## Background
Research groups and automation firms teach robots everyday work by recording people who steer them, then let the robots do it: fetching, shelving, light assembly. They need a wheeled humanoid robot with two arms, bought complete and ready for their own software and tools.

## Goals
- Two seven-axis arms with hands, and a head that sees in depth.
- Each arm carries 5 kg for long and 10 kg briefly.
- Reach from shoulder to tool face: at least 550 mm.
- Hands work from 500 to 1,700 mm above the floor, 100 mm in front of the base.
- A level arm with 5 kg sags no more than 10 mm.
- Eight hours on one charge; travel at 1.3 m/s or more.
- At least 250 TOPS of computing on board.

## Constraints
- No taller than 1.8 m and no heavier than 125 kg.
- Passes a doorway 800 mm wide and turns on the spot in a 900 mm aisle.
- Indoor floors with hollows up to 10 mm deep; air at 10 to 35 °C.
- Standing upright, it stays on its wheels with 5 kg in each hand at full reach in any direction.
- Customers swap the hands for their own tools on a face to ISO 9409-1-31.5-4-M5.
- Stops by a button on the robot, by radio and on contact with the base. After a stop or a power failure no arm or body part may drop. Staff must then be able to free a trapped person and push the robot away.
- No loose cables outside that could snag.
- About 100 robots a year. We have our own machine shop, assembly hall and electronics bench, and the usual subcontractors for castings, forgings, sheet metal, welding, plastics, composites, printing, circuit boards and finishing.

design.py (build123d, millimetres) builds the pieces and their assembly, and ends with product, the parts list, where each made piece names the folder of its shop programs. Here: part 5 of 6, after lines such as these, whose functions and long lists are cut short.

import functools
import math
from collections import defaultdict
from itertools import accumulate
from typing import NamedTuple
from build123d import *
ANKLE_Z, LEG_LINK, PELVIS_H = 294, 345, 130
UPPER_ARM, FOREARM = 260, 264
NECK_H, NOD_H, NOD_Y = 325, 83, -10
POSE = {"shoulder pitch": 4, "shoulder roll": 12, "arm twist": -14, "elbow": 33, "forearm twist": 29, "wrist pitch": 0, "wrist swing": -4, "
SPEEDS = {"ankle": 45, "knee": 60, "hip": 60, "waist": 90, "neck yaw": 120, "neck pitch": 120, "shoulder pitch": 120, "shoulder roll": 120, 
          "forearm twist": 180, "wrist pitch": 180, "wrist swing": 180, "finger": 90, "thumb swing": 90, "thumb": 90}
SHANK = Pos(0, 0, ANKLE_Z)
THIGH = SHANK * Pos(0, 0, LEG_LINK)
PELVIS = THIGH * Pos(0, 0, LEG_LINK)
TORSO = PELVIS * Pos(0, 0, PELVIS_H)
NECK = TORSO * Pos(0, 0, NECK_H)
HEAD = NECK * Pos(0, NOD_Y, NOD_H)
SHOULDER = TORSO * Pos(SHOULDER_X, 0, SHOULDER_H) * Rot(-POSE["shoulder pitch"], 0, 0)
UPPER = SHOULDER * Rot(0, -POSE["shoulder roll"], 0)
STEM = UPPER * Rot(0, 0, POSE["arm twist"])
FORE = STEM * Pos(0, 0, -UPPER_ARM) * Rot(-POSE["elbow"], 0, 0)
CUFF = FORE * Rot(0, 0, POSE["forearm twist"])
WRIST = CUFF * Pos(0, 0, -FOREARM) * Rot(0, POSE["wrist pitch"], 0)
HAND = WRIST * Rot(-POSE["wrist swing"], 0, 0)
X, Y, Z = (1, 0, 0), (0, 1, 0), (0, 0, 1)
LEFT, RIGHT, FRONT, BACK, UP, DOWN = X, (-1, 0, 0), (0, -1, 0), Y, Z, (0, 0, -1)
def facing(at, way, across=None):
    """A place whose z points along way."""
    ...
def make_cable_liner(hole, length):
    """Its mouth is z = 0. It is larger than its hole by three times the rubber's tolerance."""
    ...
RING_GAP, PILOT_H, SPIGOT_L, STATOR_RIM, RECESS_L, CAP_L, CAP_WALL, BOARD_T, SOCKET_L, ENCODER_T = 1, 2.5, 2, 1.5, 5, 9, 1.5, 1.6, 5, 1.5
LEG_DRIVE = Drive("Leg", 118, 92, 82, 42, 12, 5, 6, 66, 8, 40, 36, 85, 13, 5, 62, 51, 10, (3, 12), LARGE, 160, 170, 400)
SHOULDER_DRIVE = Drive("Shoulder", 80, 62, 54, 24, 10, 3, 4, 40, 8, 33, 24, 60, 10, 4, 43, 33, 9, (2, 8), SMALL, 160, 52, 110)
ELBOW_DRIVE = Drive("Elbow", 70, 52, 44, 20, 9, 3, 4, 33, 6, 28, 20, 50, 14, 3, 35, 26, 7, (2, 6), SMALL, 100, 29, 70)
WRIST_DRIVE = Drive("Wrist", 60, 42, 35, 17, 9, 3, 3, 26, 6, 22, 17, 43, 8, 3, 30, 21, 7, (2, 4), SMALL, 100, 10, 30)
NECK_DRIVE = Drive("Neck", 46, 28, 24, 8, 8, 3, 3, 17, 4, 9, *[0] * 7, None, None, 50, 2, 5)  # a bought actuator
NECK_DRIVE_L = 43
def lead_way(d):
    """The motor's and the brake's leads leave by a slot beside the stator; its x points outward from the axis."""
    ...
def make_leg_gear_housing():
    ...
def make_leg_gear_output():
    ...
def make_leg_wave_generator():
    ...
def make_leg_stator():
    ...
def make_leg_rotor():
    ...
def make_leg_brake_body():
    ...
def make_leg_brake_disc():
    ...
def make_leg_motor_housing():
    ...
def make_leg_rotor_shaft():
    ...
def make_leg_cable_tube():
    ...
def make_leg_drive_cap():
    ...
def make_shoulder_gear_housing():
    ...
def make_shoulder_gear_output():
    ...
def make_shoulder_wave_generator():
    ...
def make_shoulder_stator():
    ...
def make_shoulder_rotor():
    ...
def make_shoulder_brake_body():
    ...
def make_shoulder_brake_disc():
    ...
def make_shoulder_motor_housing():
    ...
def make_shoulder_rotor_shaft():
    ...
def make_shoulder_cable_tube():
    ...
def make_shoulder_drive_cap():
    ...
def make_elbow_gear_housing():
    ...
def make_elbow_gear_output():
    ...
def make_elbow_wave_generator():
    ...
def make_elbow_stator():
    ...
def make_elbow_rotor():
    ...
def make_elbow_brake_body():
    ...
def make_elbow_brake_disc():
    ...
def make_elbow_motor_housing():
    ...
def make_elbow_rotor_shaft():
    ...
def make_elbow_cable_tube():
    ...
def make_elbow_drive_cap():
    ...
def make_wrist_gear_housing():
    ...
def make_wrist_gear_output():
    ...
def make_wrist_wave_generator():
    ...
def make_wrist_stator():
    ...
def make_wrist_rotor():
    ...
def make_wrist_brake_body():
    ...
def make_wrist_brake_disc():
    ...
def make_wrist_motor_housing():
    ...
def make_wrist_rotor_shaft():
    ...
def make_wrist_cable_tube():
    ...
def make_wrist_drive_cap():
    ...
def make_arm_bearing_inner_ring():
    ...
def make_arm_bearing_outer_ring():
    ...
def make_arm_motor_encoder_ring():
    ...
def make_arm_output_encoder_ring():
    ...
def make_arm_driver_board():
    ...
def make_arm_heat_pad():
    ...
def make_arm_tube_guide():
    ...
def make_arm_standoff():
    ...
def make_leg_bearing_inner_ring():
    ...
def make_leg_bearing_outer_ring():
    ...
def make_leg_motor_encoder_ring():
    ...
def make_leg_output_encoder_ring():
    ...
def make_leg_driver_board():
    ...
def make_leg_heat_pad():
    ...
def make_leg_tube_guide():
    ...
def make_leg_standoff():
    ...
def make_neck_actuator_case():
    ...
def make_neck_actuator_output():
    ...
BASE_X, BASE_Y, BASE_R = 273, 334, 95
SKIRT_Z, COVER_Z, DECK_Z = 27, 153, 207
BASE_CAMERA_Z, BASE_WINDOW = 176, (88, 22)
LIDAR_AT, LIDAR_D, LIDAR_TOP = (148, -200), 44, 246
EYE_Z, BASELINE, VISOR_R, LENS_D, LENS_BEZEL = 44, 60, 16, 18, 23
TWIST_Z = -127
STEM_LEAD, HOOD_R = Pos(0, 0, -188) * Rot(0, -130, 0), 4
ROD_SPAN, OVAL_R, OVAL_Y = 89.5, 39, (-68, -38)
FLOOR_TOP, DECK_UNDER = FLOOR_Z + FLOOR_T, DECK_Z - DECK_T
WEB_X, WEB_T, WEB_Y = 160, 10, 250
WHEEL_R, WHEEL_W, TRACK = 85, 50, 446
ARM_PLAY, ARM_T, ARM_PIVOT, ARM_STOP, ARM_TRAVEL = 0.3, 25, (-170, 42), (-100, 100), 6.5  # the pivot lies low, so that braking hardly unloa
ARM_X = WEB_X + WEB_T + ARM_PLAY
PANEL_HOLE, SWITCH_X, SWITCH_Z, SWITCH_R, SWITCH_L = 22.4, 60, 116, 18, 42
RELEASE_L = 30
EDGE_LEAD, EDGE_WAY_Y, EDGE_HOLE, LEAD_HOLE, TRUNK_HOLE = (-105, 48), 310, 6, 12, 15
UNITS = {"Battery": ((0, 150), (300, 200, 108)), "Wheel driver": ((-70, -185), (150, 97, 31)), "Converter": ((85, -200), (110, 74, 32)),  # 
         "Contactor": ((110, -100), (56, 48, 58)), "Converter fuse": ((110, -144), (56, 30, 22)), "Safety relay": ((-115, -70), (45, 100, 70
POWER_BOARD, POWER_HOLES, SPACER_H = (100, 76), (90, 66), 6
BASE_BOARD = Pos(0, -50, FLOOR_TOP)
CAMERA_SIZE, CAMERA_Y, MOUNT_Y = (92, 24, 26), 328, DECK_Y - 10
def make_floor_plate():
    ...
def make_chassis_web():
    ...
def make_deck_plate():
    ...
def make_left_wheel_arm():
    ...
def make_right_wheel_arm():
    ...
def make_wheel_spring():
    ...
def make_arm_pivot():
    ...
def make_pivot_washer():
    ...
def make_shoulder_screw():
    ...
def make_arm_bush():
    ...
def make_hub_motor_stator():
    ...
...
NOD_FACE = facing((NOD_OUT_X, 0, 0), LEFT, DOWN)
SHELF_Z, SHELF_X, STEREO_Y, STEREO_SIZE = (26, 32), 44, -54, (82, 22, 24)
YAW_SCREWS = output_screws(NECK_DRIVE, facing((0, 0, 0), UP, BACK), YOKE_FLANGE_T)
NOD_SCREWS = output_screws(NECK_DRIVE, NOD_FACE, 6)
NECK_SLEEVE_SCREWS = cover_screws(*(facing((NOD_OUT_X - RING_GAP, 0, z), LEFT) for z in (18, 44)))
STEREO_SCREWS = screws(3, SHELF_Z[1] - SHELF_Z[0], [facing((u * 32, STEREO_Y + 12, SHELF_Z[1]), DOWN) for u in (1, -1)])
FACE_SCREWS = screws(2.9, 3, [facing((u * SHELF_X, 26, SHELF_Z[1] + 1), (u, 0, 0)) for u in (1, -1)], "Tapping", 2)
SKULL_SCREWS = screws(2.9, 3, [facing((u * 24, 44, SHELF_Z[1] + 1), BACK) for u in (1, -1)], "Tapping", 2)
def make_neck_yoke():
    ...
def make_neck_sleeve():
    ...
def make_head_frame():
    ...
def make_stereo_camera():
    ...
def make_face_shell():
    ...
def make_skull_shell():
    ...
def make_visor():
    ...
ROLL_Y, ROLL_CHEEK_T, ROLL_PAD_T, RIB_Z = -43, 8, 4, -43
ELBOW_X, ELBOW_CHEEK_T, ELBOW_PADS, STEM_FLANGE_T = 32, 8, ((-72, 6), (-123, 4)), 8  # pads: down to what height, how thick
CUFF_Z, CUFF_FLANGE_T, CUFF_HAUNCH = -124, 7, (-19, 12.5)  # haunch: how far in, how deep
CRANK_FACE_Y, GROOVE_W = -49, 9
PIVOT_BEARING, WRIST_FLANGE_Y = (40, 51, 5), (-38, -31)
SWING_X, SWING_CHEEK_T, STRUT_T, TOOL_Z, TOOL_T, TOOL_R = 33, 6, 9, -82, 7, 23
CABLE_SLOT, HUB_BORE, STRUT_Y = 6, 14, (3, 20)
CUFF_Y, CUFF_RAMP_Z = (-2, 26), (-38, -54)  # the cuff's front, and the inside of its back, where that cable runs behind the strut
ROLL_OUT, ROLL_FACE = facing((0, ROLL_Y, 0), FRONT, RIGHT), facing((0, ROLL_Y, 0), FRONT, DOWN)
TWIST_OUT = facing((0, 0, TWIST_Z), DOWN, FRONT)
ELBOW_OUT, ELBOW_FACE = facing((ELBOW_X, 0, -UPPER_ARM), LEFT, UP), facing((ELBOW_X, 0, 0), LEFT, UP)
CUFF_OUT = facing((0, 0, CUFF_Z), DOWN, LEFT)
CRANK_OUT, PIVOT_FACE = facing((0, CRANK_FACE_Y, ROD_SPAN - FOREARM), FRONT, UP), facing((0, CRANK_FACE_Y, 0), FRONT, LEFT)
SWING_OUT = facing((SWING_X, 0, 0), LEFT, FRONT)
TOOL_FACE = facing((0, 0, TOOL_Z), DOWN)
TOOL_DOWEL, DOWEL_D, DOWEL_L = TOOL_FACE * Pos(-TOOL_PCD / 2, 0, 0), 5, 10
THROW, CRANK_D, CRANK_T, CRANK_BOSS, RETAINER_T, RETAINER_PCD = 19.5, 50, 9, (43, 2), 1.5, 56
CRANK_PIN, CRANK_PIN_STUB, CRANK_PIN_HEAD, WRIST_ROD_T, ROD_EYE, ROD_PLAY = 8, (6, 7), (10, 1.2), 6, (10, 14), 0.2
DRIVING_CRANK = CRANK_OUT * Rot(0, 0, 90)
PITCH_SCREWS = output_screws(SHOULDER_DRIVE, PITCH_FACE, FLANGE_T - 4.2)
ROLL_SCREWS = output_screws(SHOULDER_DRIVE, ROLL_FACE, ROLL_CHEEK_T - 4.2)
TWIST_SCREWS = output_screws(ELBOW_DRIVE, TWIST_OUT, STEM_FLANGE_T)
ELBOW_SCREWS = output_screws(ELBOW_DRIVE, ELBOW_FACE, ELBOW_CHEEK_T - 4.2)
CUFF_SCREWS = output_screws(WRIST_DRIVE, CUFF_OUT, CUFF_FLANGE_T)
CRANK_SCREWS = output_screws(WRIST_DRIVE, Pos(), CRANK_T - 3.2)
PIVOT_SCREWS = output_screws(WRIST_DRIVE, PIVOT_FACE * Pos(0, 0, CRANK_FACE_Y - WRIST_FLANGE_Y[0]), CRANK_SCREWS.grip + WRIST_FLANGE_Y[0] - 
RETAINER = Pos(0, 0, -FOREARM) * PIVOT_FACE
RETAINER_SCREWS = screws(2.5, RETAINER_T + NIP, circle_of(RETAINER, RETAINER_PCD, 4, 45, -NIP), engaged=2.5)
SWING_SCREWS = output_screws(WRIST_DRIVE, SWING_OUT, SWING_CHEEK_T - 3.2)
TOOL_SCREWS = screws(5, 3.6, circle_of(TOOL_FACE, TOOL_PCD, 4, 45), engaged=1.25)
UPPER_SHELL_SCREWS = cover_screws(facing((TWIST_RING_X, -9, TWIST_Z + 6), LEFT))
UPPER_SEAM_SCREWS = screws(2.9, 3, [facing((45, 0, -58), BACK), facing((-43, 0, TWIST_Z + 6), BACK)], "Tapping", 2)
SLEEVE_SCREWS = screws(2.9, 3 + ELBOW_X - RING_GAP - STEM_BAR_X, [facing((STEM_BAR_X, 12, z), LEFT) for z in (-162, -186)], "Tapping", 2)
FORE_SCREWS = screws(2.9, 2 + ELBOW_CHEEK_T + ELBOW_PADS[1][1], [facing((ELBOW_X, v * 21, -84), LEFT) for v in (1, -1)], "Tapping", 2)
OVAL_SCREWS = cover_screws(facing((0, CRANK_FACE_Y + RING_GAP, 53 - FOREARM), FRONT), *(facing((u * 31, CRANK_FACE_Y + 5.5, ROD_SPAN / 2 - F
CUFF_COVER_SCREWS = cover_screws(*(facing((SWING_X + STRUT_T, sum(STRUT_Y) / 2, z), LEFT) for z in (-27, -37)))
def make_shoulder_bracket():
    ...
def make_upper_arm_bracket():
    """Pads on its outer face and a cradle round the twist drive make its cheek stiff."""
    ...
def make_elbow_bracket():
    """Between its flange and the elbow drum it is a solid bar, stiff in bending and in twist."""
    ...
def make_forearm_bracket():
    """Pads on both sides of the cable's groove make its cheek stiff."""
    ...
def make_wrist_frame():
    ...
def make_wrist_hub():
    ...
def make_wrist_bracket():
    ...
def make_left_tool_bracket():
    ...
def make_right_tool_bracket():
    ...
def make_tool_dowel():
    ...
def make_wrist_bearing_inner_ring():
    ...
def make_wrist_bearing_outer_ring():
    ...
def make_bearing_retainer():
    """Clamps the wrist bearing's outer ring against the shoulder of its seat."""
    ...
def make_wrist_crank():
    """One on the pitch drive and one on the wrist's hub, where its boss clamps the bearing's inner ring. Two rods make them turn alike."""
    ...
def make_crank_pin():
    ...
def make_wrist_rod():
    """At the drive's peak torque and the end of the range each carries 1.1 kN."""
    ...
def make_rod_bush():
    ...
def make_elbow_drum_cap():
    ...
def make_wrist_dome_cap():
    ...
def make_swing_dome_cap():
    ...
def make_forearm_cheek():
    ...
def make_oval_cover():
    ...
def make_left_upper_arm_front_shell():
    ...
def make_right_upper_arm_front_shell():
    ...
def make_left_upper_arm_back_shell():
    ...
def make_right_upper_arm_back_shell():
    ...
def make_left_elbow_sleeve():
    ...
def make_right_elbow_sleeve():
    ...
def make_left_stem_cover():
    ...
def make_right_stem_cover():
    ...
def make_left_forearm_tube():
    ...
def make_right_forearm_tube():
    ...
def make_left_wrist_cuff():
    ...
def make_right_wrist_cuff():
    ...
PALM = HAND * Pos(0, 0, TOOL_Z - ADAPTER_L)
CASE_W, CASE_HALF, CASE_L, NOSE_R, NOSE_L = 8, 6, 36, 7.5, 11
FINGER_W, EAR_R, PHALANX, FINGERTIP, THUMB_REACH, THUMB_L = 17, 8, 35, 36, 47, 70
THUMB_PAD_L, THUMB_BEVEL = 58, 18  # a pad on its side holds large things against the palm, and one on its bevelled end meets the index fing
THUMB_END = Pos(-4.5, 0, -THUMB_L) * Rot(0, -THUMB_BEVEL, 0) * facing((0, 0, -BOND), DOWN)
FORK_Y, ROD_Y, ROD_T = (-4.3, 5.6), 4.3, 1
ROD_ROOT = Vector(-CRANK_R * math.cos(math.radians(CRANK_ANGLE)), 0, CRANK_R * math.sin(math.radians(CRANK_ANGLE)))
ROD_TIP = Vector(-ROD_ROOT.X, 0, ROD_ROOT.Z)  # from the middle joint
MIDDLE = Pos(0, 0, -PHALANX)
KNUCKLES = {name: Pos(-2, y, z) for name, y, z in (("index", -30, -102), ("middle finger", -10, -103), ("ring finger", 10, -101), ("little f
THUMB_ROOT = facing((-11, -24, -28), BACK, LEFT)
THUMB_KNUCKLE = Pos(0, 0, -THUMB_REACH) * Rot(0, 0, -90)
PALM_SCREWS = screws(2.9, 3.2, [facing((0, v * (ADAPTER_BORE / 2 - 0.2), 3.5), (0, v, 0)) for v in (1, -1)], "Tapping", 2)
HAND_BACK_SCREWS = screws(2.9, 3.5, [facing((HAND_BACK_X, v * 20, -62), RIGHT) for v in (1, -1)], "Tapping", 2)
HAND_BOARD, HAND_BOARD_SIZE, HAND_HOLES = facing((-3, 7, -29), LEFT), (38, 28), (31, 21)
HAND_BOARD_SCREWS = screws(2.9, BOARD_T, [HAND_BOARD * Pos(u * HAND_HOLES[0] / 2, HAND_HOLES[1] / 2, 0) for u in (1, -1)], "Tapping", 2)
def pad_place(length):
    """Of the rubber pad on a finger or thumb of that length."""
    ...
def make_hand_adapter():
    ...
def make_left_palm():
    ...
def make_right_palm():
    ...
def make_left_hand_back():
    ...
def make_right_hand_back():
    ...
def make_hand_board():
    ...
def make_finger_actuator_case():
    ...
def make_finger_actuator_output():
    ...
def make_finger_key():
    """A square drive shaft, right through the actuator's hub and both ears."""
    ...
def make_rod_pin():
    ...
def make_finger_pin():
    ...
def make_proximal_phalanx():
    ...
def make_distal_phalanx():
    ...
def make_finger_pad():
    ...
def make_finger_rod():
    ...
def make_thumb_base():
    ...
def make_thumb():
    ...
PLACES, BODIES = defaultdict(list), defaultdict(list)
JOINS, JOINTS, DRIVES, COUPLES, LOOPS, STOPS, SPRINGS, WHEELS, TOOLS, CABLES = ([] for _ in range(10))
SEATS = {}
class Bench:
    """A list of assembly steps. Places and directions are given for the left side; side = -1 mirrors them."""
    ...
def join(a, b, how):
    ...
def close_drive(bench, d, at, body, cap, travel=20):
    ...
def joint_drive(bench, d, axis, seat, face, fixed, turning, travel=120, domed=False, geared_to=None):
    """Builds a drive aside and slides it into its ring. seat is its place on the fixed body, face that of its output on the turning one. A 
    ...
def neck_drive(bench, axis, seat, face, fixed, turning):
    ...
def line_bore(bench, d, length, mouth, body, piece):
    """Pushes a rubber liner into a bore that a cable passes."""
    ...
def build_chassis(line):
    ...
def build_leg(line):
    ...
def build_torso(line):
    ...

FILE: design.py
def build_head(line):
    neck, frame, face = Bench(), Bench(), Bench()
    line_bore(neck, NECK_DRIVE.pilot, 3, NECK * Pos(0, 0, YOKE_FLANGE_T), "neck", neck.fit("Neck yoke", NECK, "neck"))
    neck.fit("Neck sleeve", NECK, "neck", DOWN, 70)
    neck.screw(NECK_SLEEVE_SCREWS, NECK, "neck")
    line.bring(neck, "neck", NECK, UP, 30)
    line.screw(YAW_SCREWS, NECK, "neck")
    neck_drive(line, "neck pitch", NECK * NOD_OUT, HEAD * NOD_FACE, "neck", "head")
    frame.fit("Head frame", HEAD, "head")
    frame.fit("Stereo camera", HEAD, "head", UP, 40)
    frame.screw(STEREO_SCREWS, HEAD, "head")
    line.bring(frame, "head frame", HEAD, LEFT, 100)
    line.screw(NOD_SCREWS, HEAD, "head")
    join(face.fit("Face shell", HEAD, "head"), face.fit("Visor", HEAD, "head", FRONT, 40), "glue")
    line.bring(face, "face", HEAD, FRONT, 150)
    line.screw(FACE_SCREWS, HEAD, "head")
    line.fit("Skull shell", HEAD, "head", BACK, 80)
    line.screw(SKULL_SCREWS, HEAD, "head")
    line.hinge("neck yaw", "torso", "neck", NECK, Z, "neck yaw")
    line.hinge("neck pitch", "neck", "head", HEAD, RIGHT, "neck pitch")


def finger_actuator(bench, name, kind, knuckle, fixed, moves):
    parts = [bench.copy("Finger actuator case", knuckle, fixed), bench.copy("Finger actuator output", knuckle * Rot(0, POSE.get(kind, 0), 0), moves)]
    bench.put(parts)
    DRIVES.append({"joint": name, "by": parts, "rated": 0.5, "peak": 1, "speed": SPEEDS[kind], "brake": False})  # the worm holds the grip
    return parts


def keyed(bench, place, body, *pieces):
    key = bench.fit("Finger key", place, body, BACK, 30)
    for piece in pieces:
        join(key, piece, "glue")

def build_hand(arm):
    hand, label, body = arm.aside(), arm.label, arm.label + "hand"
    palm_copy = hand.fit(hand.hand("palm"), PALM, body)
    for finger, knuckle in KNUCKLES.items():
        digit, at, name = Bench(), arm.at(PALM * knuckle), label + finger
        case, hub = finger_actuator(digit, name, "finger", at, body, name)
        along = (MIDDLE.position + ROD_TIP - ROD_ROOT).normalized()
        tip = Bench()
        distal = tip.fit("Distal phalanx", at * MIDDLE, name + " tip")
        join(distal, tip.fit("Finger pad", at * MIDDLE * pad_place(FINGERTIP), name + " tip", UP, 10), "glue")
        join(distal, tip.fit("Rod pin", at * MIDDLE * Pos(ROD_TIP) * Pos(0, ROD_Y + ROD_T, 0), name + " tip", BACK, 12), "press")
        tip.fit("Finger rod", at * facing(ROD_ROOT + Vector(0, ROD_Y, 0), BACK, along.cross(Vector(BACK))), name + " rod", UP, 10)
        digit.bring(tip, name + " tip", at, BACK, 20)
        phalanx = digit.fit("Proximal phalanx", at, name, LEFT, 30)
        keyed(digit, at, name, phalanx, hub)
        join(digit.fit("Finger pin", at * MIDDLE, name, BACK, 30), phalanx, "press")
        hand.bring(digit, finger, HAND, DOWN, 50)
        join(case, palm_copy, "glue")
        digit.hinge(name, body, name, at, Y, "finger")
        digit.hinge(name + " tip", name, name + " tip", at * MIDDLE, Y)
        digit.hinge(name + " rod", body, name + " rod", at * Pos(ROD_ROOT) * Pos(0, ROD_Y + ROD_T / 2, 0), Y)
        LOOPS.append({"between": [name + " rod", name + " tip"], "at": list((at * MIDDLE * Pos(ROD_TIP) * Pos(0, ROD_Y + ROD_T / 2, 0)).position), "axis": digit.way(at, Y)})
    root, digit, swing, bend = arm.at(PALM * THUMB_ROOT), Bench(), label + "thumb swing", label + "thumb"
    base, tip = root * Rot(0, POSE["thumb swing"], 0), Bench()
    knuckle = arm.at(PALM * THUMB_ROOT * Rot(0, POSE["thumb swing"], 0) * THUMB_KNUCKLE)
    case, hub = finger_actuator(digit, swing, "thumb swing", root, body, swing)
    join(case, palm_copy, "glue")
    base_copy = digit.fit("Thumb base", base, swing, DOWN, 30)
    keyed(digit, base, swing, base_copy, hub)
    case, hub = finger_actuator(tip, bend, "thumb", knuckle, swing, bend)
    join(case, base_copy, "glue")
    bent = knuckle * Rot(0, POSE["thumb"], 0)
    keyed(tip, bent, bend, thumb := tip.fit("Thumb", bent, bend, DOWN, 30), hub)
    for place in (pad_place(THUMB_PAD_L), THUMB_END):
        join(thumb, tip.fit("Finger pad", bent * place, bend, UP, 10), "glue")
    digit.bring(tip, bend, knuckle, DOWN, 50)
    hand.bring(digit, "whole thumb", HAND, FRONT, 70)
    digit.hinge(swing, body, swing, root, Y, "thumb swing")
    digit.hinge(bend, swing, bend, knuckle, Y, "thumb")
    hand.fit("Hand board", PALM * HAND_BOARD, body, UP, 30, even=X)
    hand.screw(HAND_BOARD_SCREWS, PALM, body)
    arm.fit("Hand adapter", HAND * TOOL_FACE, body, UP, 30)
    arm.screw(TOOL_SCREWS, HAND, body)
    arm.bring(hand, "hand", HAND, DOWN, 40)
    arm.screw(PALM_SCREWS, PALM, body)
    arm.fit(arm.hand("hand back"), PALM, body, LEFT, 40)  # when the wrist's lead is plugged
    arm.screw(HAND_BACK_SCREWS, PALM, body)
    TOOLS.append({"on": palm_copy, "at": list(arm.at(PALM * Pos(-25, 0, -55)).position), "payload_kg": 5})  # for long; 10 kg for a moment


def build_arm(line, side, label):
    arm = Bench(side, label)
    shoulder, upper, stem, fore, cuff, crank, wrist, hand = (label + n for n in ("shoulder", "upper arm", "elbow stem", "forearm", "wrist frame", "wrist crank", "wrist", "hand"))
    arm.fit(arm.hand("side panel"), TORSO, "torso", LEFT, 60)
    arm.screw(SIDE_PANEL_SCREWS, TORSO, "torso")
    arm.fit("Shoulder bracket", SHOULDER, shoulder, LEFT, 40, even=Z)
    arm.screw(PITCH_SCREWS, SHOULDER, shoulder)
    joint_drive(arm, SHOULDER_DRIVE, "shoulder roll", SHOULDER * ROLL_OUT, UPPER * ROLL_FACE, shoulder, upper, 200)

    link = arm.aside()
    line_bore(link, SHOULDER_DRIVE.pilot, 5, UPPER * ROLL_FACE * Pos(0, 0, ROLL_CHEEK_T), upper, link.fit("Upper arm bracket", UPPER, upper, even=X))
    joint_drive(link, ELBOW_DRIVE, "arm twist", UPPER * TWIST_OUT, STEM * TWIST_OUT, upper, stem, 170)
    arm.bring(link, "upper arm", UPPER, FRONT, 250)
    arm.screw(ROLL_SCREWS, UPPER, upper)
    arm.fit(arm.hand("upper arm front shell"), UPPER, upper, FRONT, 200)
    arm.fit(arm.hand("upper arm back shell"), UPPER, upper, BACK, 200)
    arm.screw(front_and_back(UPPER_SHELL_SCREWS), UPPER, upper)
    arm.screw(UPPER_SEAM_SCREWS, UPPER, upper)

    link = arm.aside()
    line_bore(link, ELBOW_DRIVE.pilot, 5, STEM * TWIST_OUT * Pos(0, 0, STEM_FLANGE_T), stem, link.fit("Elbow bracket", STEM, stem))
    link.fit(arm.hand("elbow sleeve"), STEM, stem, UP, 120)
    arm.bring(link, "elbow bracket", STEM, DOWN, 40)
    arm.screw(TWIST_SCREWS, STEM, stem)
    arm.fit(arm.hand("stem cover"), STEM, stem, DOWN, 170)
    arm.screw(SLEEVE_SCREWS, STEM, stem)
    joint_drive(arm, ELBOW_DRIVE, "elbow", STEM * ELBOW_OUT, FORE * ELBOW_FACE, stem, fore, 75, domed=True)
    close_drive(arm, ELBOW_DRIVE, SEATS[label + "elbow"], stem, "Elbow drum cap", 72)

    link = arm.aside()
    line_bore(link, ELBOW_DRIVE.pilot, 5, FORE * ELBOW_FACE * Pos(0, 0, ELBOW_CHEEK_T), fore, link.fit("Forearm bracket", FORE, fore))
    link.fit(arm.hand("forearm tube"), FORE, fore, UP, 170)
    joint_drive(link, WRIST_DRIVE, "forearm twist", FORE * CUFF_OUT, CUFF * CUFF_OUT, fore, cuff, 170)
    arm.bring(link, "forearm", FORE, LEFT, 120)
    arm.screw(ELBOW_SCREWS, FORE, fore)
    arm.fit("Forearm cheek", FORE, fore, LEFT, 40)
    arm.screw(FORE_SCREWS, FORE, fore)

    frame = arm.fit("Wrist frame", CUFF, cuff, DOWN, 40, even=X)
    arm.screw(CUFF_SCREWS, CUFF, cuff)
    line_bore(arm, WRIST_DRIVE.pilot, 3, CUFF * CUFF_OUT * Pos(0, 0, CUFF_FLANGE_T), cuff, frame)
    joint_drive(arm, WRIST_DRIVE, "wrist pitch", CUFF * CRANK_OUT, CUFF * DRIVING_CRANK, cuff, crank, 100, domed=True, geared_to=crank)
    close_drive(arm, WRIST_DRIVE, SEATS[label + "wrist pitch"], cuff, "Wrist dome cap")
    pivot = WRIST * PIVOT_FACE
    rings = [arm.copy(f"Wrist bearing {which} ring", pivot * Pos(0, 0, -PIVOT_BEARING[2]), body) for which, body in (("outer", cuff), ("inner", wrist))]
    arm.put(rings, pivot, UP, 30)
    arm.fit("Bearing retainer", CUFF * RETAINER, cuff, UP, 20)
    arm.screw(RETAINER_SCREWS, CUFF, cuff)
    hub = arm.fit("Wrist hub", pivot, wrist, DOWN, 40)
    for bearing_ring, seat in zip(rings, (frame, hub)):
        join(bearing_ring, seat, "glue")
    line_bore(arm, HUB_BORE, 15, pivot * Pos(0, 0, PILOT_H), wrist, hub)
    link = arm.aside()
    link.fit("Wrist bracket", WRIST, wrist, even=Z)
    joint_drive(link, WRIST_DRIVE, "wrist swing", WRIST * SWING_OUT, HAND * SWING_OUT, wrist, hand, 90, domed=True)
    arm.bring(link, "wrist", WRIST, BACK, 90)
    linkage = arm.aside()  # pinned together on the bench, so that the press's force passes no bearing
    cranks = [(place, body, linkage.copy("Wrist crank", place, body)) for place, body in ((pivot, wrist), (CUFF * DRIVING_CRANK, crank))]
    linkage.put([disc_copy for _, _, disc_copy in cranks])
    for u, which in ((1, "outer "), (-1, "inner ")):
        rod, link = label + which + "wrist rod", arm.aside()
        eyes = [CUFF * facing((u * THROW, CRANK_FACE_Y - CRANK_T - ROD_PLAY, z - FOREARM), FRONT, LEFT) for z in (0, ROD_SPAN)]
        bar = link.fit("Wrist rod", eyes[0], rod, even=X)
        for eye in eyes:
            join(link.fit("Rod bush", eye, rod, UP, 15), bar, "press")
        linkage.bring(link, which + "wrist rod", pivot, UP, 30)
        for eye, (_, body, disc_copy) in zip(eyes, cranks):
            join(linkage.fit("Crank pin", eye * Pos(0, 0, -ROD_PLAY), body, UP, 25), disc_copy, "press")
        low, high = (eye * Pos(0, 0, WRIST_ROD_T / 2) for eye in eyes)
        arm.hinge(rod, wrist, rod, low, UP)
        LOOPS.append({"between": [rod, crank], "at": list(arm.at(high).position), "axis": arm.way(high, UP)})
    arm.bring(linkage, "wrist linkage", pivot, UP, 30)
    arm.screw(PIVOT_SCREWS, WRIST, wrist)
    arm.screw(CRANK_SCREWS, CUFF * DRIVING_CRANK, crank)
    close_drive(arm, WRIST_DRIVE, SEATS[label + "wrist swing"], wrist, "Swing dome cap")
    arm.fit("Oval cover", CUFF, cuff, FRONT, 90, even=X)
    arm.screw(OVAL_SCREWS, CUFF, cuff)
    bracket = arm.fit(arm.hand("tool bracket"), HAND, hand, LEFT, 90)
    arm.screw(SWING_SCREWS, HAND, hand)
    line_bore(arm, WRIST_DRIVE.pilot, 3, HAND * SWING_OUT * Pos(0, 0, SWING_CHEEK_T), hand, bracket)
    join(arm.fit("Tool dowel", HAND * TOOL_DOWEL * Pos(0, 0, -TOOL_T), hand, UP, 20), bracket, "glue")
    arm.fit(arm.hand("wrist cuff"), HAND, hand, LEFT, 90)
    arm.screw(CUFF_COVER_SCREWS, HAND, hand)
    still = dict.fromkeys(("ankle", "knee", "hip", "waist"), 0)
    for name, on, moves, place, axis in (("shoulder pitch", "torso", shoulder, SHOULDER, RIGHT), ("shoulder roll", shoulder, upper, UPPER, FRONT), ("arm twist", upper, stem, STEM * Pos(0, 0, TWIST_Z), Z),
                                         ("elbow", stem, fore, FORE, RIGHT), ("forearm twist", fore, cuff, CUFF * Pos(0, 0, CUFF_Z), Z)):
        arm.hinge(label + name, on, moves, place, axis, name)
        still[label + name] = 0
    arm.hinge(label + "wrist pitch", cuff, wrist, pivot, DOWN, "wrist pitch", after=still)
    arm.hinge(label + "wrist swing", wrist, hand, HAND, RIGHT, "wrist swing")
    arm.hinge(crank, cuff, crank, CUFF * CRANK_OUT, DOWN)
    build_hand(arm)
    wire_arm(side, label)
    line.steps += arm.steps


def build_robot():
    line = Bench()
    for stage in (build_chassis, build_leg, build_torso, build_head):
        stage(line)
    build_arm(line, 1, "left ")
    build_arm(line, -1, "right ")
    for harness in (wire_chassis, wire_leg, wire_torso):
        harness()
    return line.steps


def copies(piece, part):
    return [place * part for place in PLACES[piece]]


# ---------------------------------------------------------------- cables
MAIN_D, TRUNK_D, ARM_CABLE_D, WRIST_CABLE_D, NETWORK_D, LEAD_D, FINGER_LEAD_D = 7, 6.5, 4.5, 4, 2.8, 2.5, 1.2
BEND_RATIO, PLUG_H, TERMINAL_H, INLET_PITCH = 3.15, 4.4, 10, 3.96
TRUNK_X, TRUNK_OUTSIDE = LEG_OUT_X + LEG_DRIVE.rear_z - BOARD_T - PLUG_H, SIDE_X + SIDE_T + 9
POWER_PLUGS = {"48 V in": (-41, 5), "return": (-41, 19), "24 V in": (-41, -15), "stop": (-29, 5), "release 1": (12, 7), "release 2": (0, 7), **{name: (39, 21 - 14 * k) for k, name in enumerate(("48 V 1", "24 V out", "48 V 2", "48 V 3"))},
               **{f"24 V {4 * row + k + 1}": (-27 + 18 * k, v) for row, v in enumerate((32, -32)) for k in range(4)}}
HAND_PLUGS = {"in": (0, 9.5), "thumb": (-15, 0), "thumb swing": (15, 0), **{finger: (9 * k - 13.5, -10) for k, finger in enumerate(KNUCKLES)}}


def on(body, frame, *points):
    return [(body, (frame * Pos(p)).position) for p in points]


def cable(d, stations, side=1, finish="black rubber"):
    """A cable from the first station to the last, with a bend at each of the others."""
    points = [Vector(side * p.X, p.Y, p.Z) for _, p in stations]
    ways = [(b - a).normalized() for a, b in zip(points, points[1:])]
    through = [(stations[0][0], points[0], ways[0])]
    for (body, _), p, u, v in zip(stations[1:], points[1:], ways, ways[1:]):
        reach = BEND_RATIO * d * math.tan(math.radians(u.get_angle(v)) / 2)
        through += [(body, p - u * reach, u), (body, p + v * reach, v)] if reach > 1 else [(body, p, (u + v).normalized())]
    through.append((stations[-1][0], points[-1], ways[-1]))
    CABLES.append({"d": d, "finish": finish, "through": [[body, [round(n, 2) for n in p], [round(n, 4) for n in u]] for body, p, u in through]})


def plug_z(d):
    return d.rear_z - BOARD_T - PLUG_H


def inlet(body, seat, d):
    """The plug of a driver board that faces the slot in its cap."""
    return on(body, seat, (d.tail.plug_r, 0, plug_z(d)))


def outlet(body, seat, d, cable_d=ARM_CABLE_D):
    """From the other plug into the hollow shaft."""
    return on(body, seat, (-d.tail.plug_r, 0, plug_z(d)), (d.tail.tube / 2 - d.tail.tube_wall - cable_d / 2 - 0.1, 0, plug_z(d)))


def wire_motor(body, seat, d):
    """Phases and brake, from the winding past the brake to the board's rim."""
    start, level = d.stator / 2 - 2.5, d.stack_z - d.winding / 2 - lead_way(d).position.Z
    drop = (d.lead_r - start) * math.tan(math.radians(30))
    cable(d.tail.lead_d - 1.5, on(body, seat * lead_way(d), (start, 0, level), (d.lead_r, 0, level - drop), (d.lead_r, 0, d.rear_z - BOARD_T - lead_way(d).position.Z)), finish="red rubber")


def power_plug(body, place, name, rise, foot=0):
    """A plug of a power board, and the first bend over it."""
    return on(body, place * Pos(*POWER_PLUGS[name], SPACER_H + BOARD_T), (0, 0, foot), (0, 0, rise))


def trunk_tail(body, place, name, trunk, rise=14):
    """Thin cores, from their own plug into the trunk's sleeve."""
    over = Vector(POWER_PLUGS[trunk])
    side = (Vector(POWER_PLUGS[name]) - over).normalized() * TRUNK_D / 2
    cable(LEAD_D, power_plug(body, place, name, rise) + on(body, place, over + side + Vector(0, 0, SPACER_H + BOARD_T + rise + 8)))


def up_shank(y, off=0):
    """off: how far beside the axes the cable lies in the hollow shafts."""
    return on("shank", SHANK, (64.5, y, -off), (64.5, y, 52), (58, y, 72), (58, y, 128), (TRUNK_OUTSIDE, y, 152), (TRUNK_OUTSIDE, y, LEG_LINK + off))


def up_thigh(x, y, off=0):
    return on("thigh", THIGH, (x, y, 100), (58, y, 170), (58, y, 207), (TRUNK_OUTSIDE, y, 280), (TRUNK_OUTSIDE, y, LEG_LINK + off))


def up_pelvis(x, y, in_waist):
    return on("pelvis", PELVIS, (x, y, 78), (*in_waist, 78)) + on("torso", TORSO, (*in_waist, WAIST_LIFT + 100))


def beside_trunk(v):
    """From under the deck into the torso, over the plugs of the leg's boards; behind the trunk (v = 1) or in front of it (-1)."""
    x, y = TRUNK_X - 1.6, v * (TRUNK_D + NETWORK_D) / 2
    cap = lambda body, frame: on(body, frame, (x, y, 0))
    return on("base", Pos(), (x, y, 164)) + cap("base", SHANK) + up_shank(y) + cap("thigh", THIGH) + up_thigh(x, y) + cap("pelvis", PELVIS) + up_pelvis(x, y, (-2.6, 2.3 * v))


def wire_chassis():
    base = functools.partial(on, "base", Pos())
    top = lambda name, dx=0, dy=0: Vector(*UNITS[name][0], FLOOR_TOP + UNITS[name][1][2]) + Vector(dx, dy, 0)
    plug = lambda name, z, foot=0, pins=0: power_plug("base", BASE_BOARD * Pos(0, pins * INLET_PITCH), name, z - FLOOR_TOP - SPACER_H - BOARD_T, foot)
    down_to = lambda p, z: base((p.X, p.Y, z), p)
    up_from = lambda p, z: down_to(p, z)[::-1]
    rear, alley = UNITS["Battery"][0][1] + UNITS["Battery"][1][1] / 2, WEB_X - 5
    cable(MAIN_D, base((SWITCH_X, rear, SWITCH_Z), (SWITCH_X, BASE_Y - SWITCH_L, SWITCH_Z)), finish="red rubber")
    cable(MAIN_D, base((SWITCH_X + SWITCH_R, 300, SWITCH_Z), (alley, 300, SWITCH_Z), (alley, 20, SWITCH_Z), (110, -40, SWITCH_Z), (110, -76, SWITCH_Z)), finish="red rubber")
    cable(MAIN_D, plug("48 V in", 166, TERMINAL_H) + down_to(top("Contactor", 12), 166), finish="red rubber")
    cable(MAIN_D, base((-108, rear, 135), (-108, 274, 135), (-alley, 274, 135), (-alley, 10, 135)) + plug("return", 135, TERMINAL_H)[::-1])
    cable(10, base((-SWITCH_X, rear, SWITCH_Z), (-SWITCH_X, BASE_Y - 26, SWITCH_Z)))
    cable(TRUNK_D, plug("48 V 3", 138) + down_to(top("Wheel driver", 7), 138))
    cable(LEAD_D, plug("24 V 7", 122) + down_to(top("Wheel driver", 45, 30), 122))
    live = top("Converter fuse", -14)
    cable(4, base((live.X, UNITS["Contactor"][0][1] - UNITS["Contactor"][1][1] / 2, 125)) + down_to(live, 125), finish="red rubber")
    cable(4, up_from(top("Converter fuse", 14), 135) + down_to(top("Converter", 20), 135), finish="red rubber")
    cable(6, plug("24 V in", 150, pins=-0.5) + down_to(top("Converter", -20), 150))
    cable(LEAD_D, up_from(top("Converter", -34), 162) + down_to(top("Safety relay", 14, -44), 162), finish="red rubber")
    cable(LEAD_D, up_from(top("Safety relay", 14, 4), 160) + plug("24 V in", 160, pins=1)[::-1], finish="red rubber")
    cable(4, plug("24 V 5", 120) + base((-70, -82, 120), (-70, -82, 165)) + down_to(top("Safety relay", 14, -12), 165))
    cable(4, plug("stop", 176) + down_to(top("Safety relay", 0, 10), 176))
    cable(LEAD_D, up_from(top("Safety relay", 0, -40), 186) + down_to(top("Contactor", -12), 186))
    cable(LEAD_D, plug("release 1", 124) + base((-alley, 20, 124), (-alley, 286, 124), (-2 * SWITCH_X, 286, SWITCH_Z), (-2 * SWITCH_X, BASE_Y - RELEASE_L, SWITCH_Z)))
    cable(LEAD_D, plug("release 2", 142) + base((alley, 20, 142), (alley, 285, 142), (5, 285, 142), (5, 285, SWITCH_Z), (5, BASE_Y - RELEASE_L, SWITCH_Z)))
    cable(4, base((0, BASE_Y - RELEASE_L, SWITCH_Z), (0, 285, SWITCH_Z), (0, 285, 152), (-alley, 285, 152), (-alley, 30, 152), (-alley + 10, 0, 166)) + down_to(top("Safety relay", -15, 35), 166))
    motor_x = ARM_X + ARM_T + 14
    cable(6, base((-20, -136, 95), (-20, -112, 95), (66, -112, 95), (66, 0, WHEEL_R + 1)) + on("left wheel arm", Pos(), (motor_x, 0, WHEEL_R)))
    cable(6, base((-70, -136, 95), (-70, 0, WHEEL_R + 1)) + on("right wheel arm", Pos(), (-motor_x, 0, WHEEL_R)))
    (x, y), camera, port = LIDAR_AT, CAMERA_Y - CAMERA_SIZE[1], lambda dx, z: up_from(top("Network switch", dx, 12), z)
    cable(LEAD_D, plug("24 V 4", 119) + down_to(top("Network switch", 22, -14), 119))
    for stations in (port(40, 180) + down_to(Vector(x, y, DECK_Z), 180), port(-20, 190.5) + down_to(Vector(-x, -y, DECK_Z), 190.5), port(20, BASE_CAMERA_Z) + base((-9, -camera, BASE_CAMERA_Z)),
                     port(-40, BASE_CAMERA_Z) + base((-alley, 30, BASE_CAMERA_Z), (-alley, 280, BASE_CAMERA_Z), (0, 280, BASE_CAMERA_Z), (0, camera, BASE_CAMERA_Z)),
                     port(0, 128) + beside_trunk(1) + on("torso", TORSO, (9, -20, 150), (9, -FRAME_Y - FRAME_T, 150))):
        cable(NETWORK_D, stations, finish="blue rubber")
    x, z = EDGE_LEAD
    cable(LEAD_D, base((x, -BASE_Y, z), (x, -EDGE_WAY_Y, z), (x, -EDGE_WAY_Y, 140), (x, -120, 140)))
    cable(LEAD_D, base((-x, BASE_Y, z), (-x, EDGE_WAY_Y, z), (-x, EDGE_WAY_Y, 96), (-x, 270, 96), (-alley, 270, 96), (-alley, 30, 96), (x, 30, 120), (x, -20, 120)))
    cable(TRUNK_D, plug("48 V 1", 130) + base((39, 24, 130), (TRUNK_X, 0, 150)) + inlet("base", SEATS["ankle"], LEG_DRIVE))
    cable(LEAD_D, up_from(top("Safety relay", 14, 40), 164) + beside_trunk(-1) + on("torso", TORSO, (-8, -8, 190), (0, 38, 236.6), (0, 84.1, 236.6)), finish="yellow rubber")
    trunk_tail("base", BASE_BOARD, "24 V out", "48 V 1")


def wire_leg():
    d, off = LEG_DRIVE, 5.8
    through = lambda body, joint: outlet(body, SEATS[joint], d, TRUNK_D)
    cable(TRUNK_D, through("base", "ankle") + up_shank(0, off) + through("thigh", "knee")[::-1])
    cable(TRUNK_D, inlet("thigh", SEATS["knee"], d) + up_thigh(TRUNK_X, 0, off) + through("pelvis", "hip")[::-1])
    cable(TRUNK_D, inlet("pelvis", SEATS["hip"], d) + up_pelvis(TRUNK_X, 0, (1.5, 0)) + power_plug("torso", TORSO * CHEST_BOARD, "48 V in", 40)[::-1])


def wire_torso():
    torso, plug = functools.partial(on, "torso", TORSO), functools.partial(power_plug, "torso", TORSO * CHEST_BOARD)
    outer, pitch_x = FRAME_Y + FRAME_T, PITCH_OUT_X + plug_z(SHOULDER_DRIVE)
    cable(ARM_CABLE_D, plug("48 V 1", 38) + inlet("torso", SEATS["left shoulder pitch"], SHOULDER_DRIVE))
    cable(ARM_CABLE_D, plug("48 V 2", 52) + torso((-pitch_x, 0, 208)) + inlet("torso", SEATS["right shoulder pitch"], SHOULDER_DRIVE))
    cable(ARM_CABLE_D, plug("48 V 3", 38) + torso((46, 0, WAIST_LIFT - plug_z(SHOULDER_DRIVE))) + inlet("torso", SEATS["waist"], SHOULDER_DRIVE))
    trunk_tail("torso", TORSO * CHEST_BOARD, "24 V in", "48 V in")
    cable(4, plug("24 V 6", 24) + torso((-9, -26, 150), (-9, -outer, 150)))
    cable(4, plug("24 V 4", 18) + torso((20, 20, 228), (20, 60, 228), (20, 60, 210)))
    cable(4, torso((-20, -60, 210), (-20, -60, 232), (-20, 60, 232), (-20, 60, 210)), finish="blue rubber")
    for k, (u, button) in enumerate(zip((1, -1), ARM_BUTTONS), 1):
        cable(LEAD_D, plug(f"release {k}", 24) + torso((u * 28, 20, 236), (u * 28, 52, 236)) + on("torso", TORSO * button, (0, 0, -ARM_BUTTON_L - 12), (0, 0, -ARM_BUTTON_L)))
    x, z = FAN_LEAD
    cable(LEAD_D, plug("24 V 8", 14) + torso((x, -20, z), (x, -60, z), (x, -60, 92)))
    cable(LEAD_D, plug("24 V 5", 16) + torso((-x, 22, z), (-x, 60, z), (-x, 60, 92)))
    cable(LEAD_D, plug("24 V 1", 14) + torso((-8, -30, 226), (0, -70, 226), (0, -108, 216)))
    cable(LEAD_D, plug("24 V 7", 10) + torso((0, 28, 215), (12, 12, 255), (12, 12, NECK_H - NECK_DRIVE_L)))
    cable(LEAD_D, plug("24 V 3", 30) + torso((9, 8, 240)) + torso((1.6, 0, 262)) + on("neck", NECK, (1.6, 0, 20), (0, NOD_Y, 40), (0, NOD_Y, NOD_H - NECK_DRIVE.outside / 2)))
    cable(3, torso((10, -60, 210), (10, -60, 240), (-1.4, 0, 252)) + on("neck", NECK, (-1.4, 0, 20), (0, 18, 50), (0, 18, NOD_H + 8)) + on("head", HEAD, (0, 0, EYE_Z), (0, STEREO_Y + STEREO_SIZE[1], EYE_Z)), finish="blue rubber")


def wire_arm(side, label):
    shoulder, upper, stem, fore, cuff, wrist, hand = (label + n for n in ("shoulder", "upper arm", "elbow stem", "forearm", "wrist frame", "wrist", "hand"))
    big, middle, small, off = SHOULDER_DRIVE, ELBOW_DRIVE, WRIST_DRIVE, 2.6
    pitch, roll, twist, elbow, turn, tilt, swing = TORSO * PITCH_OUT, SHOULDER * ROLL_OUT, UPPER * TWIST_OUT, STEM * ELBOW_OUT, FORE * CUFF_OUT, CUFF * CRANK_OUT, WRIST * SWING_OUT
    outside, drum_x, lid_y = -54, ELBOW_X + plug_z(middle) - 1, CRANK_FACE_Y - CRANK_T - 5
    board, behind = PALM * HAND_BOARD * Pos(0, 0, BOARD_T + 1.5), CUFF_Y[1] - WRIST_CABLE_D / 2 - 0.5
    for stations in (
            outlet("torso", pitch, big) + on(shoulder, SHOULDER, (-45, -off, 0), (-47, 42, 0)) + inlet(shoulder, roll, big),
            outlet(shoulder, roll, big) + on(upper, UPPER, (0, outside, off), (0, outside, TWIST_Z - plug_z(middle) + 1)) + inlet(upper, twist, middle),
            outlet(upper, twist, middle) + on(stem, STEM, STEM_LEAD.position, (drum_x, 0, 34.5 - UPPER_ARM)) + inlet(stem, elbow, middle),
            outlet(stem, elbow, middle) + on(fore, FORE, (43, 0, off), (43, 0, CUFF_Z - plug_z(small))) + inlet(fore, turn, small),
            outlet(fore, turn, small) + on(cuff, CUFF, (0, -off, CUFF_Z - 4), (0, 15.5, CUFF_Z - 18)) + inlet(cuff, tilt, small)):
        cable(ARM_CABLE_D, stations, side)
    for stations in (
            outlet(cuff, tilt, small) + on(cuff, CUFF, (0, lid_y, ROD_SPAN - FOREARM + off), (7.6, lid_y, 54 - FOREARM), (2.2, lid_y, -3 - FOREARM)) + on(wrist, WRIST, (3.2, -31.8, -1), (-32, -36.6, 0)) + inlet(wrist, swing, small),
            outlet(wrist, swing, small) + on(hand, HAND, (41.9, 0, off), (41.9, behind, -18), (24, behind, CUFF_RAMP_Z[0]), (0, 31, -60), (0, 3, -88)) + on(hand, board, (*HAND_PLUGS["in"], 1))):
        cable(WRIST_CABLE_D, stations, side)
    plug = lambda name, u, v: on(hand, board * Pos(*HAND_PLUGS[name], 0), (0, 0, 0), (u, v, 0))
    for finger, knuckle in KNUCKLES.items():
        cable(FINGER_LEAD_D, plug(finger, 0, -8) + on(hand, PALM, (0, knuckle.position.Y, -55)) + on(hand, PALM * knuckle, (1, 0, CASE_L)), side)
    root = PALM * THUMB_ROOT
    cable(FINGER_LEAD_D, plug("thumb swing", 7, 0) + on(hand, root, (0, 0, 53), (0, 0, CASE_L)), side)
    y = side * (ROD_Y + ROD_T / 2)  # both hands share the thumb, and the lead runs where a finger has its rod
    cable(FINGER_LEAD_D, plug("thumb", -6, 0) + on(hand, root, (10.5, y, 4)) + on(label + "thumb swing", root * Rot(0, POSE["thumb swing"], 0), (6, y, 2), (3, y, -6), (3, y, CASE_L - THUMB_REACH)), side)


if __name__ == "__main__":
    order = build_robot()
    assembly = Compound(children=[
        *copies("Floor plate", make_floor_plate()),  # Floor plate
        *copies("Wheel driver", make_wheel_driver()),  # Wheel driver
        *copies("Converter", make_converter()),  # Converter
        *copies("Contactor", make_contactor()),  # Contactor
        *copies("Converter fuse", make_converter_fuse()),  # Converter fuse
        *copies("Safety relay", make_safety_relay()),  # Safety relay
        *copies("Network switch", make_network_switch()),  # Network switch
        *copies("Board spacer", make_board_spacer()),  # Board spacer
        *copies("Base power board", make_base_power_board()),  # Base power board
        *copies("Chassis web", make_chassis_web()),  # Chassis web
        *copies("Arm pivot", make_arm_pivot()),  # Arm pivot
        *copies("Left wheel arm", make_left_wheel_arm()),  # Left wheel arm
        *copies("Arm bush", make_arm_bush()),  # Arm bush
        *copies("Hub motor stator", make_hub_motor_stator()),  # Hub motor stator
        *copies("Hub motor wheel", make_hub_motor_wheel()),  # Hub motor wheel
        *copies("Pivot washer", make_pivot_washer()),  # Pivot washer
        *copies("Shoulder screw", make_shoulder_screw()),  # Shoulder screw
        *copies("Wheel spring", make_wheel_spring()),  # Wheel spring
        *copies("Right wheel arm", make_right_wheel_arm()),  # Right wheel arm
        *copies("Caster stem", make_caster_stem()),  # Caster stem

        *copies("Caster body", make_caster_body()),  # Caster body
        *copies("Caster wheels", make_caster_wheels()),  # Caster wheels
        *copies("Deck plate", make_deck_plate()),  # Deck plate
        *copies("Lidar", make_lidar()),  # Lidar
        *copies("Battery", make_battery()),  # Battery
        *copies("Chassis camera", make_chassis_camera()),  # Chassis camera
        *copies("Camera mount", make_camera_mount()),  # Camera mount
        *copies("Front skirt", make_front_skirt()),  # Front skirt
        *copies("Safety edge", make_safety_edge()),  # Safety edge
        *copies("Rear skirt", make_rear_skirt()),  # Rear skirt
        *copies("Main switch", make_main_switch()),  # Main switch
        *copies("Panel nut", make_panel_nut()),  # Panel nut
        *copies("Wheel release button", make_wheel_release_button()),  # Wheel release button
        *copies("Leg release switch", make_leg_release_switch()),  # Leg release switch
        *copies("Charge socket", make_charge_socket()),  # Charge socket
        *copies("Socket cap", make_socket_cap()),  # Socket cap
        *copies("Base cover", make_base_cover()),  # Base cover
        *copies("Top panel", make_top_panel()),  # Top panel
        *copies("Ankle ring", make_ankle_ring()),  # Ankle ring
        *copies("Leg gear housing", make_leg_gear_housing()),  # Leg gear housing
        *copies("Leg gear output", make_leg_gear_output()),  # Leg gear output
        *copies("Leg wave generator", make_leg_wave_generator()),  # Leg wave generator
        *copies("Leg rotor shaft", make_leg_rotor_shaft()),  # Leg rotor shaft
        *copies("Leg tube guide", make_leg_tube_guide()),  # Leg tube guide
        *copies("Leg rotor", make_leg_rotor()),  # Leg rotor
        *copies("Leg motor housing", make_leg_motor_housing()),  # Leg motor housing
        *copies("Leg bearing outer ring", make_leg_bearing_outer_ring()),  # Leg bearing outer ring
        *copies("Leg bearing inner ring", make_leg_bearing_inner_ring()),  # Leg bearing inner ring
        *copies("Leg brake body", make_leg_brake_body()),  # Leg brake body
        *copies("Leg brake disc", make_leg_brake_disc()),  # Leg brake disc
        *copies("Leg stator", make_leg_stator()),  # Leg stator
        *copies("Leg motor encoder ring", make_leg_motor_encoder_ring()),  # Leg motor encoder ring
        *copies("Leg cable tube", make_leg_cable_tube()),  # Leg cable tube
        *copies("Leg output encoder ring", make_leg_output_encoder_ring()),  # Leg output encoder ring
        *copies("Leg heat pad", make_leg_heat_pad()),  # Leg heat pad
        *copies("Leg driver board", make_leg_driver_board()),  # Leg driver board
        *copies("Leg standoff", make_leg_standoff()),  # Leg standoff
        *copies("Leg drive cap", make_leg_drive_cap()),  # Leg drive cap
        *copies("Ankle cover", make_ankle_cover()),  # Ankle cover
        *copies("Ankle foot", make_ankle_foot()),  # Ankle foot
        *copies("Thigh drive side", make_thigh_drive_side()),  # Thigh drive side
        *copies("Thigh yoke", make_thigh_yoke()),  # Thigh yoke
        *copies("Thigh tie", make_thigh_tie()),  # Thigh tie
        *copies("Thigh idler side", make_thigh_idler_side()),  # Thigh idler side
        *copies("Stub axle", make_stub_axle()),  # Stub axle
        *copies("Pelvis ring", make_pelvis_ring()),  # Pelvis ring
        *copies("Pelvis idler side", make_pelvis_idler_side()),  # Pelvis idler side
        *copies("Waist plate", make_waist_plate()),  # Waist plate
        *copies("Shoulder gear housing", make_shoulder_gear_housing()),  # Shoulder gear housing
        *copies("Shoulder gear output", make_shoulder_gear_output()),  # Shoulder gear output
        *copies("Shoulder wave generator", make_shoulder_wave_generator()),  # Shoulder wave generator
        *copies("Shoulder rotor shaft", make_shoulder_rotor_shaft()),  # Shoulder rotor shaft
        *copies("Arm tube guide", make_arm_tube_guide()),  # Arm tube guide
        *copies("Shoulder rotor", make_shoulder_rotor()),  # Shoulder rotor
        *copies("Shoulder motor housing", make_shoulder_motor_housing()),  # Shoulder motor housing
        *copies("Arm bearing outer ring", make_arm_bearing_outer_ring()),  # Arm bearing outer ring
        *copies("Arm bearing inner ring", make_arm_bearing_inner_ring()),  # Arm bearing inner ring
        *copies("Shoulder brake body", make_shoulder_brake_body()),  # Shoulder brake body
        *copies("Shoulder brake disc", make_shoulder_brake_disc()),  # Shoulder brake disc
        *copies("Shoulder stator", make_shoulder_stator()),  # Shoulder stator
        *copies("Arm motor encoder ring", make_arm_motor_encoder_ring()),  # Arm motor encoder ring
        *copies("Shoulder cable tube", make_shoulder_cable_tube()),  # Shoulder cable tube
        *copies("Arm output encoder ring", make_arm_output_encoder_ring()),  # Arm output encoder ring
        *copies("Arm heat pad", make_arm_heat_pad()),  # Arm heat pad
        *copies("Arm driver board", make_arm_driver_board()),  # Arm driver board
        *copies("Arm standoff", make_arm_standoff()),  # Arm standoff
        *copies("Shoulder drive cap", make_shoulder_drive_cap()),  # Shoulder drive cap
        *copies("Waist bearing outer ring", make_waist_bearing_outer_ring()),  # Waist bearing outer ring
        *copies("Waist bearing inner ring", make_waist_bearing_inner_ring()),  # Waist bearing inner ring
        *copies("Pelvis block", make_pelvis_block()),  # Pelvis block
        *copies("Torque arm", make_torque_arm()),  # Torque arm
        *copies("Leg hub", make_leg_hub()),  # Leg hub
        *copies("Shank drive side", make_shank_drive_side()),  # Shank drive side
        *copies("Shank bridge", make_shank_bridge()),  # Shank bridge
        *copies("Shank idler side", make_shank_idler_side()),  # Shank idler side
        *copies("Ankle cheek", make_ankle_cheek()),  # Ankle cheek
        *copies("Ankle cap", make_ankle_cap()),  # Ankle cap
        *copies("Hip drive cheek", make_hip_drive_cheek()),  # Hip drive cheek
        *copies("Hip idler cheek", make_hip_idler_cheek()),  # Hip idler cheek
        *copies("Pelvis front shell", make_pelvis_front_shell()),  # Pelvis front shell
        *copies("Pelvis back shell", make_pelvis_back_shell()),  # Pelvis back shell
        *copies("Long pillar", make_long_pillar()),  # Long pillar
        *copies("Short pillar", make_short_pillar()),  # Short pillar
        *copies("Thigh shell", make_thigh_shell()),  # Thigh shell
        *copies("Joint cap", make_joint_cap()),  # Joint cap
        *copies("Middle pillar", make_middle_pillar()),  # Middle pillar
        *copies("Shank shell", make_shank_shell()),  # Shank shell
        *copies("Torso plate", make_torso_plate()),  # Torso plate
        *copies("Computer", make_computer()),  # Computer
        *copies("Fan", make_fan()),  # Fan
        *copies("Shoulder plate", make_shoulder_plate()),  # Shoulder plate
        *copies("Spring pin", make_spring_pin()),  # Spring pin
        *copies("Neck plate", make_neck_plate()),  # Neck plate
        *copies("Neck actuator case", make_neck_actuator_case()),  # Neck actuator case
        *copies("Neck actuator output", make_neck_actuator_output()),  # Neck actuator output
        *copies("Chest shell", make_chest_shell()),  # Chest shell
        *copies("Light strip", make_light_strip()),  # Light strip
        *copies("Chest power board", make_chest_power_board()),  # Chest power board
        *copies("Back shell", make_back_shell()),  # Back shell
        *copies("Stop button", make_stop_button()),  # Stop button
        *copies("Stop button nut", make_stop_button_nut()),  # Stop button nut
        *copies("Arm release button", make_arm_release_button()),  # Arm release button
        *copies("Neck yoke", make_neck_yoke()),  # Neck yoke
        *copies("Neck sleeve", make_neck_sleeve()),  # Neck sleeve
        *copies("Head frame", make_head_frame()),  # Head frame
        *copies("Stereo camera", make_stereo_camera()),  # Stereo camera
        *copies("Face shell", make_face_shell()),  # Face shell
        *copies("Visor", make_visor()),  # Visor
        *copies("Skull shell", make_skull_shell()),  # Skull shell
        *copies("Left side panel", make_left_side_panel()),  # Left side panel
        *copies("Shoulder bracket", make_shoulder_bracket()),  # Shoulder bracket
        *copies("Upper arm bracket", make_upper_arm_bracket()),  # Upper arm bracket
        *copies("Elbow gear housing", make_elbow_gear_housing()),  # Elbow gear housing
        *copies("Elbow gear output", make_elbow_gear_output()),  # Elbow gear output
        *copies("Elbow wave generator", make_elbow_wave_generator()),  # Elbow wave generator
        *copies("Elbow rotor shaft", make_elbow_rotor_shaft()),  # Elbow rotor shaft
        *copies("Elbow rotor", make_elbow_rotor()),  # Elbow rotor
        *copies("Elbow motor housing", make_elbow_motor_housing()),  # Elbow motor housing
        *copies("Elbow brake body", make_elbow_brake_body()),  # Elbow brake body
        *copies("Elbow brake disc", make_elbow_brake_disc()),  # Elbow brake disc
        *copies("Elbow stator", make_elbow_stator()),  # Elbow stator
        *copies("Elbow cable tube", make_elbow_cable_tube()),  # Elbow cable tube
        *copies("Elbow drive cap", make_elbow_drive_cap()),  # Elbow drive cap
        *copies("Left upper arm front shell", make_left_upper_arm_front_shell()),  # Left upper arm front shell
        *copies("Left upper arm back shell", make_left_upper_arm_back_shell()),  # Left upper arm back shell
        *copies("Elbow bracket", make_elbow_bracket()),  # Elbow bracket
        *copies("Left elbow sleeve", make_left_elbow_sleeve()),  # Left elbow sleeve
        *copies("Left stem cover", make_left_stem_cover()),  # Left stem cover
        *copies("Elbow drum cap", make_elbow_drum_cap()),  # Elbow drum cap
        *copies("Forearm bracket", make_forearm_bracket()),  # Forearm bracket
        *copies("Left forearm tube", make_left_forearm_tube()),  # Left forearm tube
        *copies("Wrist gear housing", make_wrist_gear_housing()),  # Wrist gear housing
        *copies("Wrist gear output", make_wrist_gear_output()),  # Wrist gear output
        *copies("Wrist wave generator", make_wrist_wave_generator()),  # Wrist wave generator
        *copies("Wrist rotor shaft", make_wrist_rotor_shaft()),  # Wrist rotor shaft
        *copies("Wrist rotor", make_wrist_rotor()),  # Wrist rotor
        *copies("Wrist motor housing", make_wrist_motor_housing()),  # Wrist motor housing
        *copies("Wrist brake body", make_wrist_brake_body()),  # Wrist brake body
        *copies("Wrist brake disc", make_wrist_brake_disc()),  # Wrist brake disc
        *copies("Wrist stator", make_wrist_stator()),  # Wrist stator
        *copies("Wrist cable tube", make_wrist_cable_tube()),  # Wrist cable tube
        *copies("Wrist drive cap", make_wrist_drive_cap()),  # Wrist drive cap
        *copies("Forearm cheek", make_forearm_cheek()),  # Forearm cheek
        *copies("Wrist frame", make_wrist_frame()),  # Wrist frame
        *copies("Wrist dome cap", make_wrist_dome_cap()),  # Wrist dome cap
        *copies("Wrist bearing outer ring", make_wrist_bearing_outer_ring()),  # Wrist bearing outer ring
        *copies("Wrist bearing inner ring", make_wrist_bearing_inner_ring()),  # Wrist bearing inner ring
        *copies("Bearing retainer", make_bearing_retainer()),  # Bearing retainer
        *copies("Wrist hub", make_wrist_hub()),  # Wrist hub
        *copies("Wrist bracket", make_wrist_bracket()),  # Wrist bracket
        *copies("Swing dome cap", make_swing_dome_cap()),  # Swing dome cap
        *copies("Wrist crank", make_wrist_crank()),  # Wrist crank
        *copies("Wrist rod", make_wrist_rod()),  # Wrist rod
        *copies("Rod bush", make_rod_bush()),  # Rod bush
        *copies("Crank pin", make_crank_pin()),  # Crank pin
        *copies("Oval cover", make_oval_cover()),  # Oval cover
        *copies("Left tool bracket", make_left_tool_bracket()),  # Left tool bracket
        *copies("Tool dowel", make_tool_dowel()),  # Tool dowel
        *copies("Left wrist cuff", make_left_wrist_cuff()),  # Left wrist cuff
        *copies("Left palm", make_left_palm()),  # Left palm
        *copies("Finger actuator case", make_finger_actuator_case()),  # Finger actuator case
        *copies("Finger actuator output", make_finger_actuator_output()),  # Finger actuator output
        *copies("Distal phalanx", make_distal_phalanx()),  # Distal phalanx
        *copies("Finger pad", make_finger_pad()),  # Finger pad
        *copies("Rod pin", make_rod_pin()),  # Rod pin
        *copies("Finger rod", make_finger_rod()),  # Finger rod
        *copies("Proximal phalanx", make_proximal_phalanx()),  # Proximal phalanx
        *copies("Finger key", make_finger_key()),  # Finger key
        *copies("Finger pin", make_finger_pin()),  # Finger pin
        *copies("Thumb base", make_thumb_base()),  # Thumb base
        *copies("Thumb", make_thumb()),  # Thumb
        *copies("Hand board", make_hand_board()),  # Hand board
        *copies("Left hand back", make_left_hand_back()),  # Left hand back
        *copies("Hand adapter", make_hand_adapter()),  # Hand adapter
        *copies("Right side panel", make_right_side_panel()),  # Right side panel
        *copies("Right upper arm front shell", make_right_upper_arm_front_shell()),  # Right upper arm front shell
        *copies("Right upper arm back shell", make_right_upper_arm_back_shell()),  # Right upper arm back shell
        *copies("Right elbow sleeve", make_right_elbow_sleeve()),  # Right elbow sleeve
        *copies("Right stem cover", make_right_stem_cover()),  # Right stem cover
        *copies("Right forearm tube", make_right_forearm_tube()),  # Right forearm tube
        *copies("Right tool bracket", make_right_tool_bracket()),  # Right tool bracket
        *copies("Right wrist cuff", make_right_wrist_cuff()),  # Right wrist cuff
        *copies("Right palm", make_right_palm()),  # Right palm
        *copies("Right hand back", make_right_hand_back()),  # Right hand back
        *copies("Cable liner 12x10", make_cable_liner(12, 10)),  # Cable liner 12x10
        *copies("Cable liner 15x12", make_cable_liner(15, 12)),  # Cable liner 15x12
        *copies("Cable liner 12x6", make_cable_liner(12, 6)),  # Cable liner 12x6
        *copies("Cable liner 6x4", make_cable_liner(6, 4)),  # Cable liner 6x4
        *copies("Cable liner 8x3", make_cable_liner(8, 3)),  # Cable liner 8x3
        *copies("Cable liner 24x5", make_cable_liner(24, 5)),  # Cable liner 24x5
        *copies("Cable liner 20x5", make_cable_liner(20, 5)),  # Cable liner 20x5
        *copies("Cable liner 17x3", make_cable_liner(17, 3)),  # Cable liner 17x3
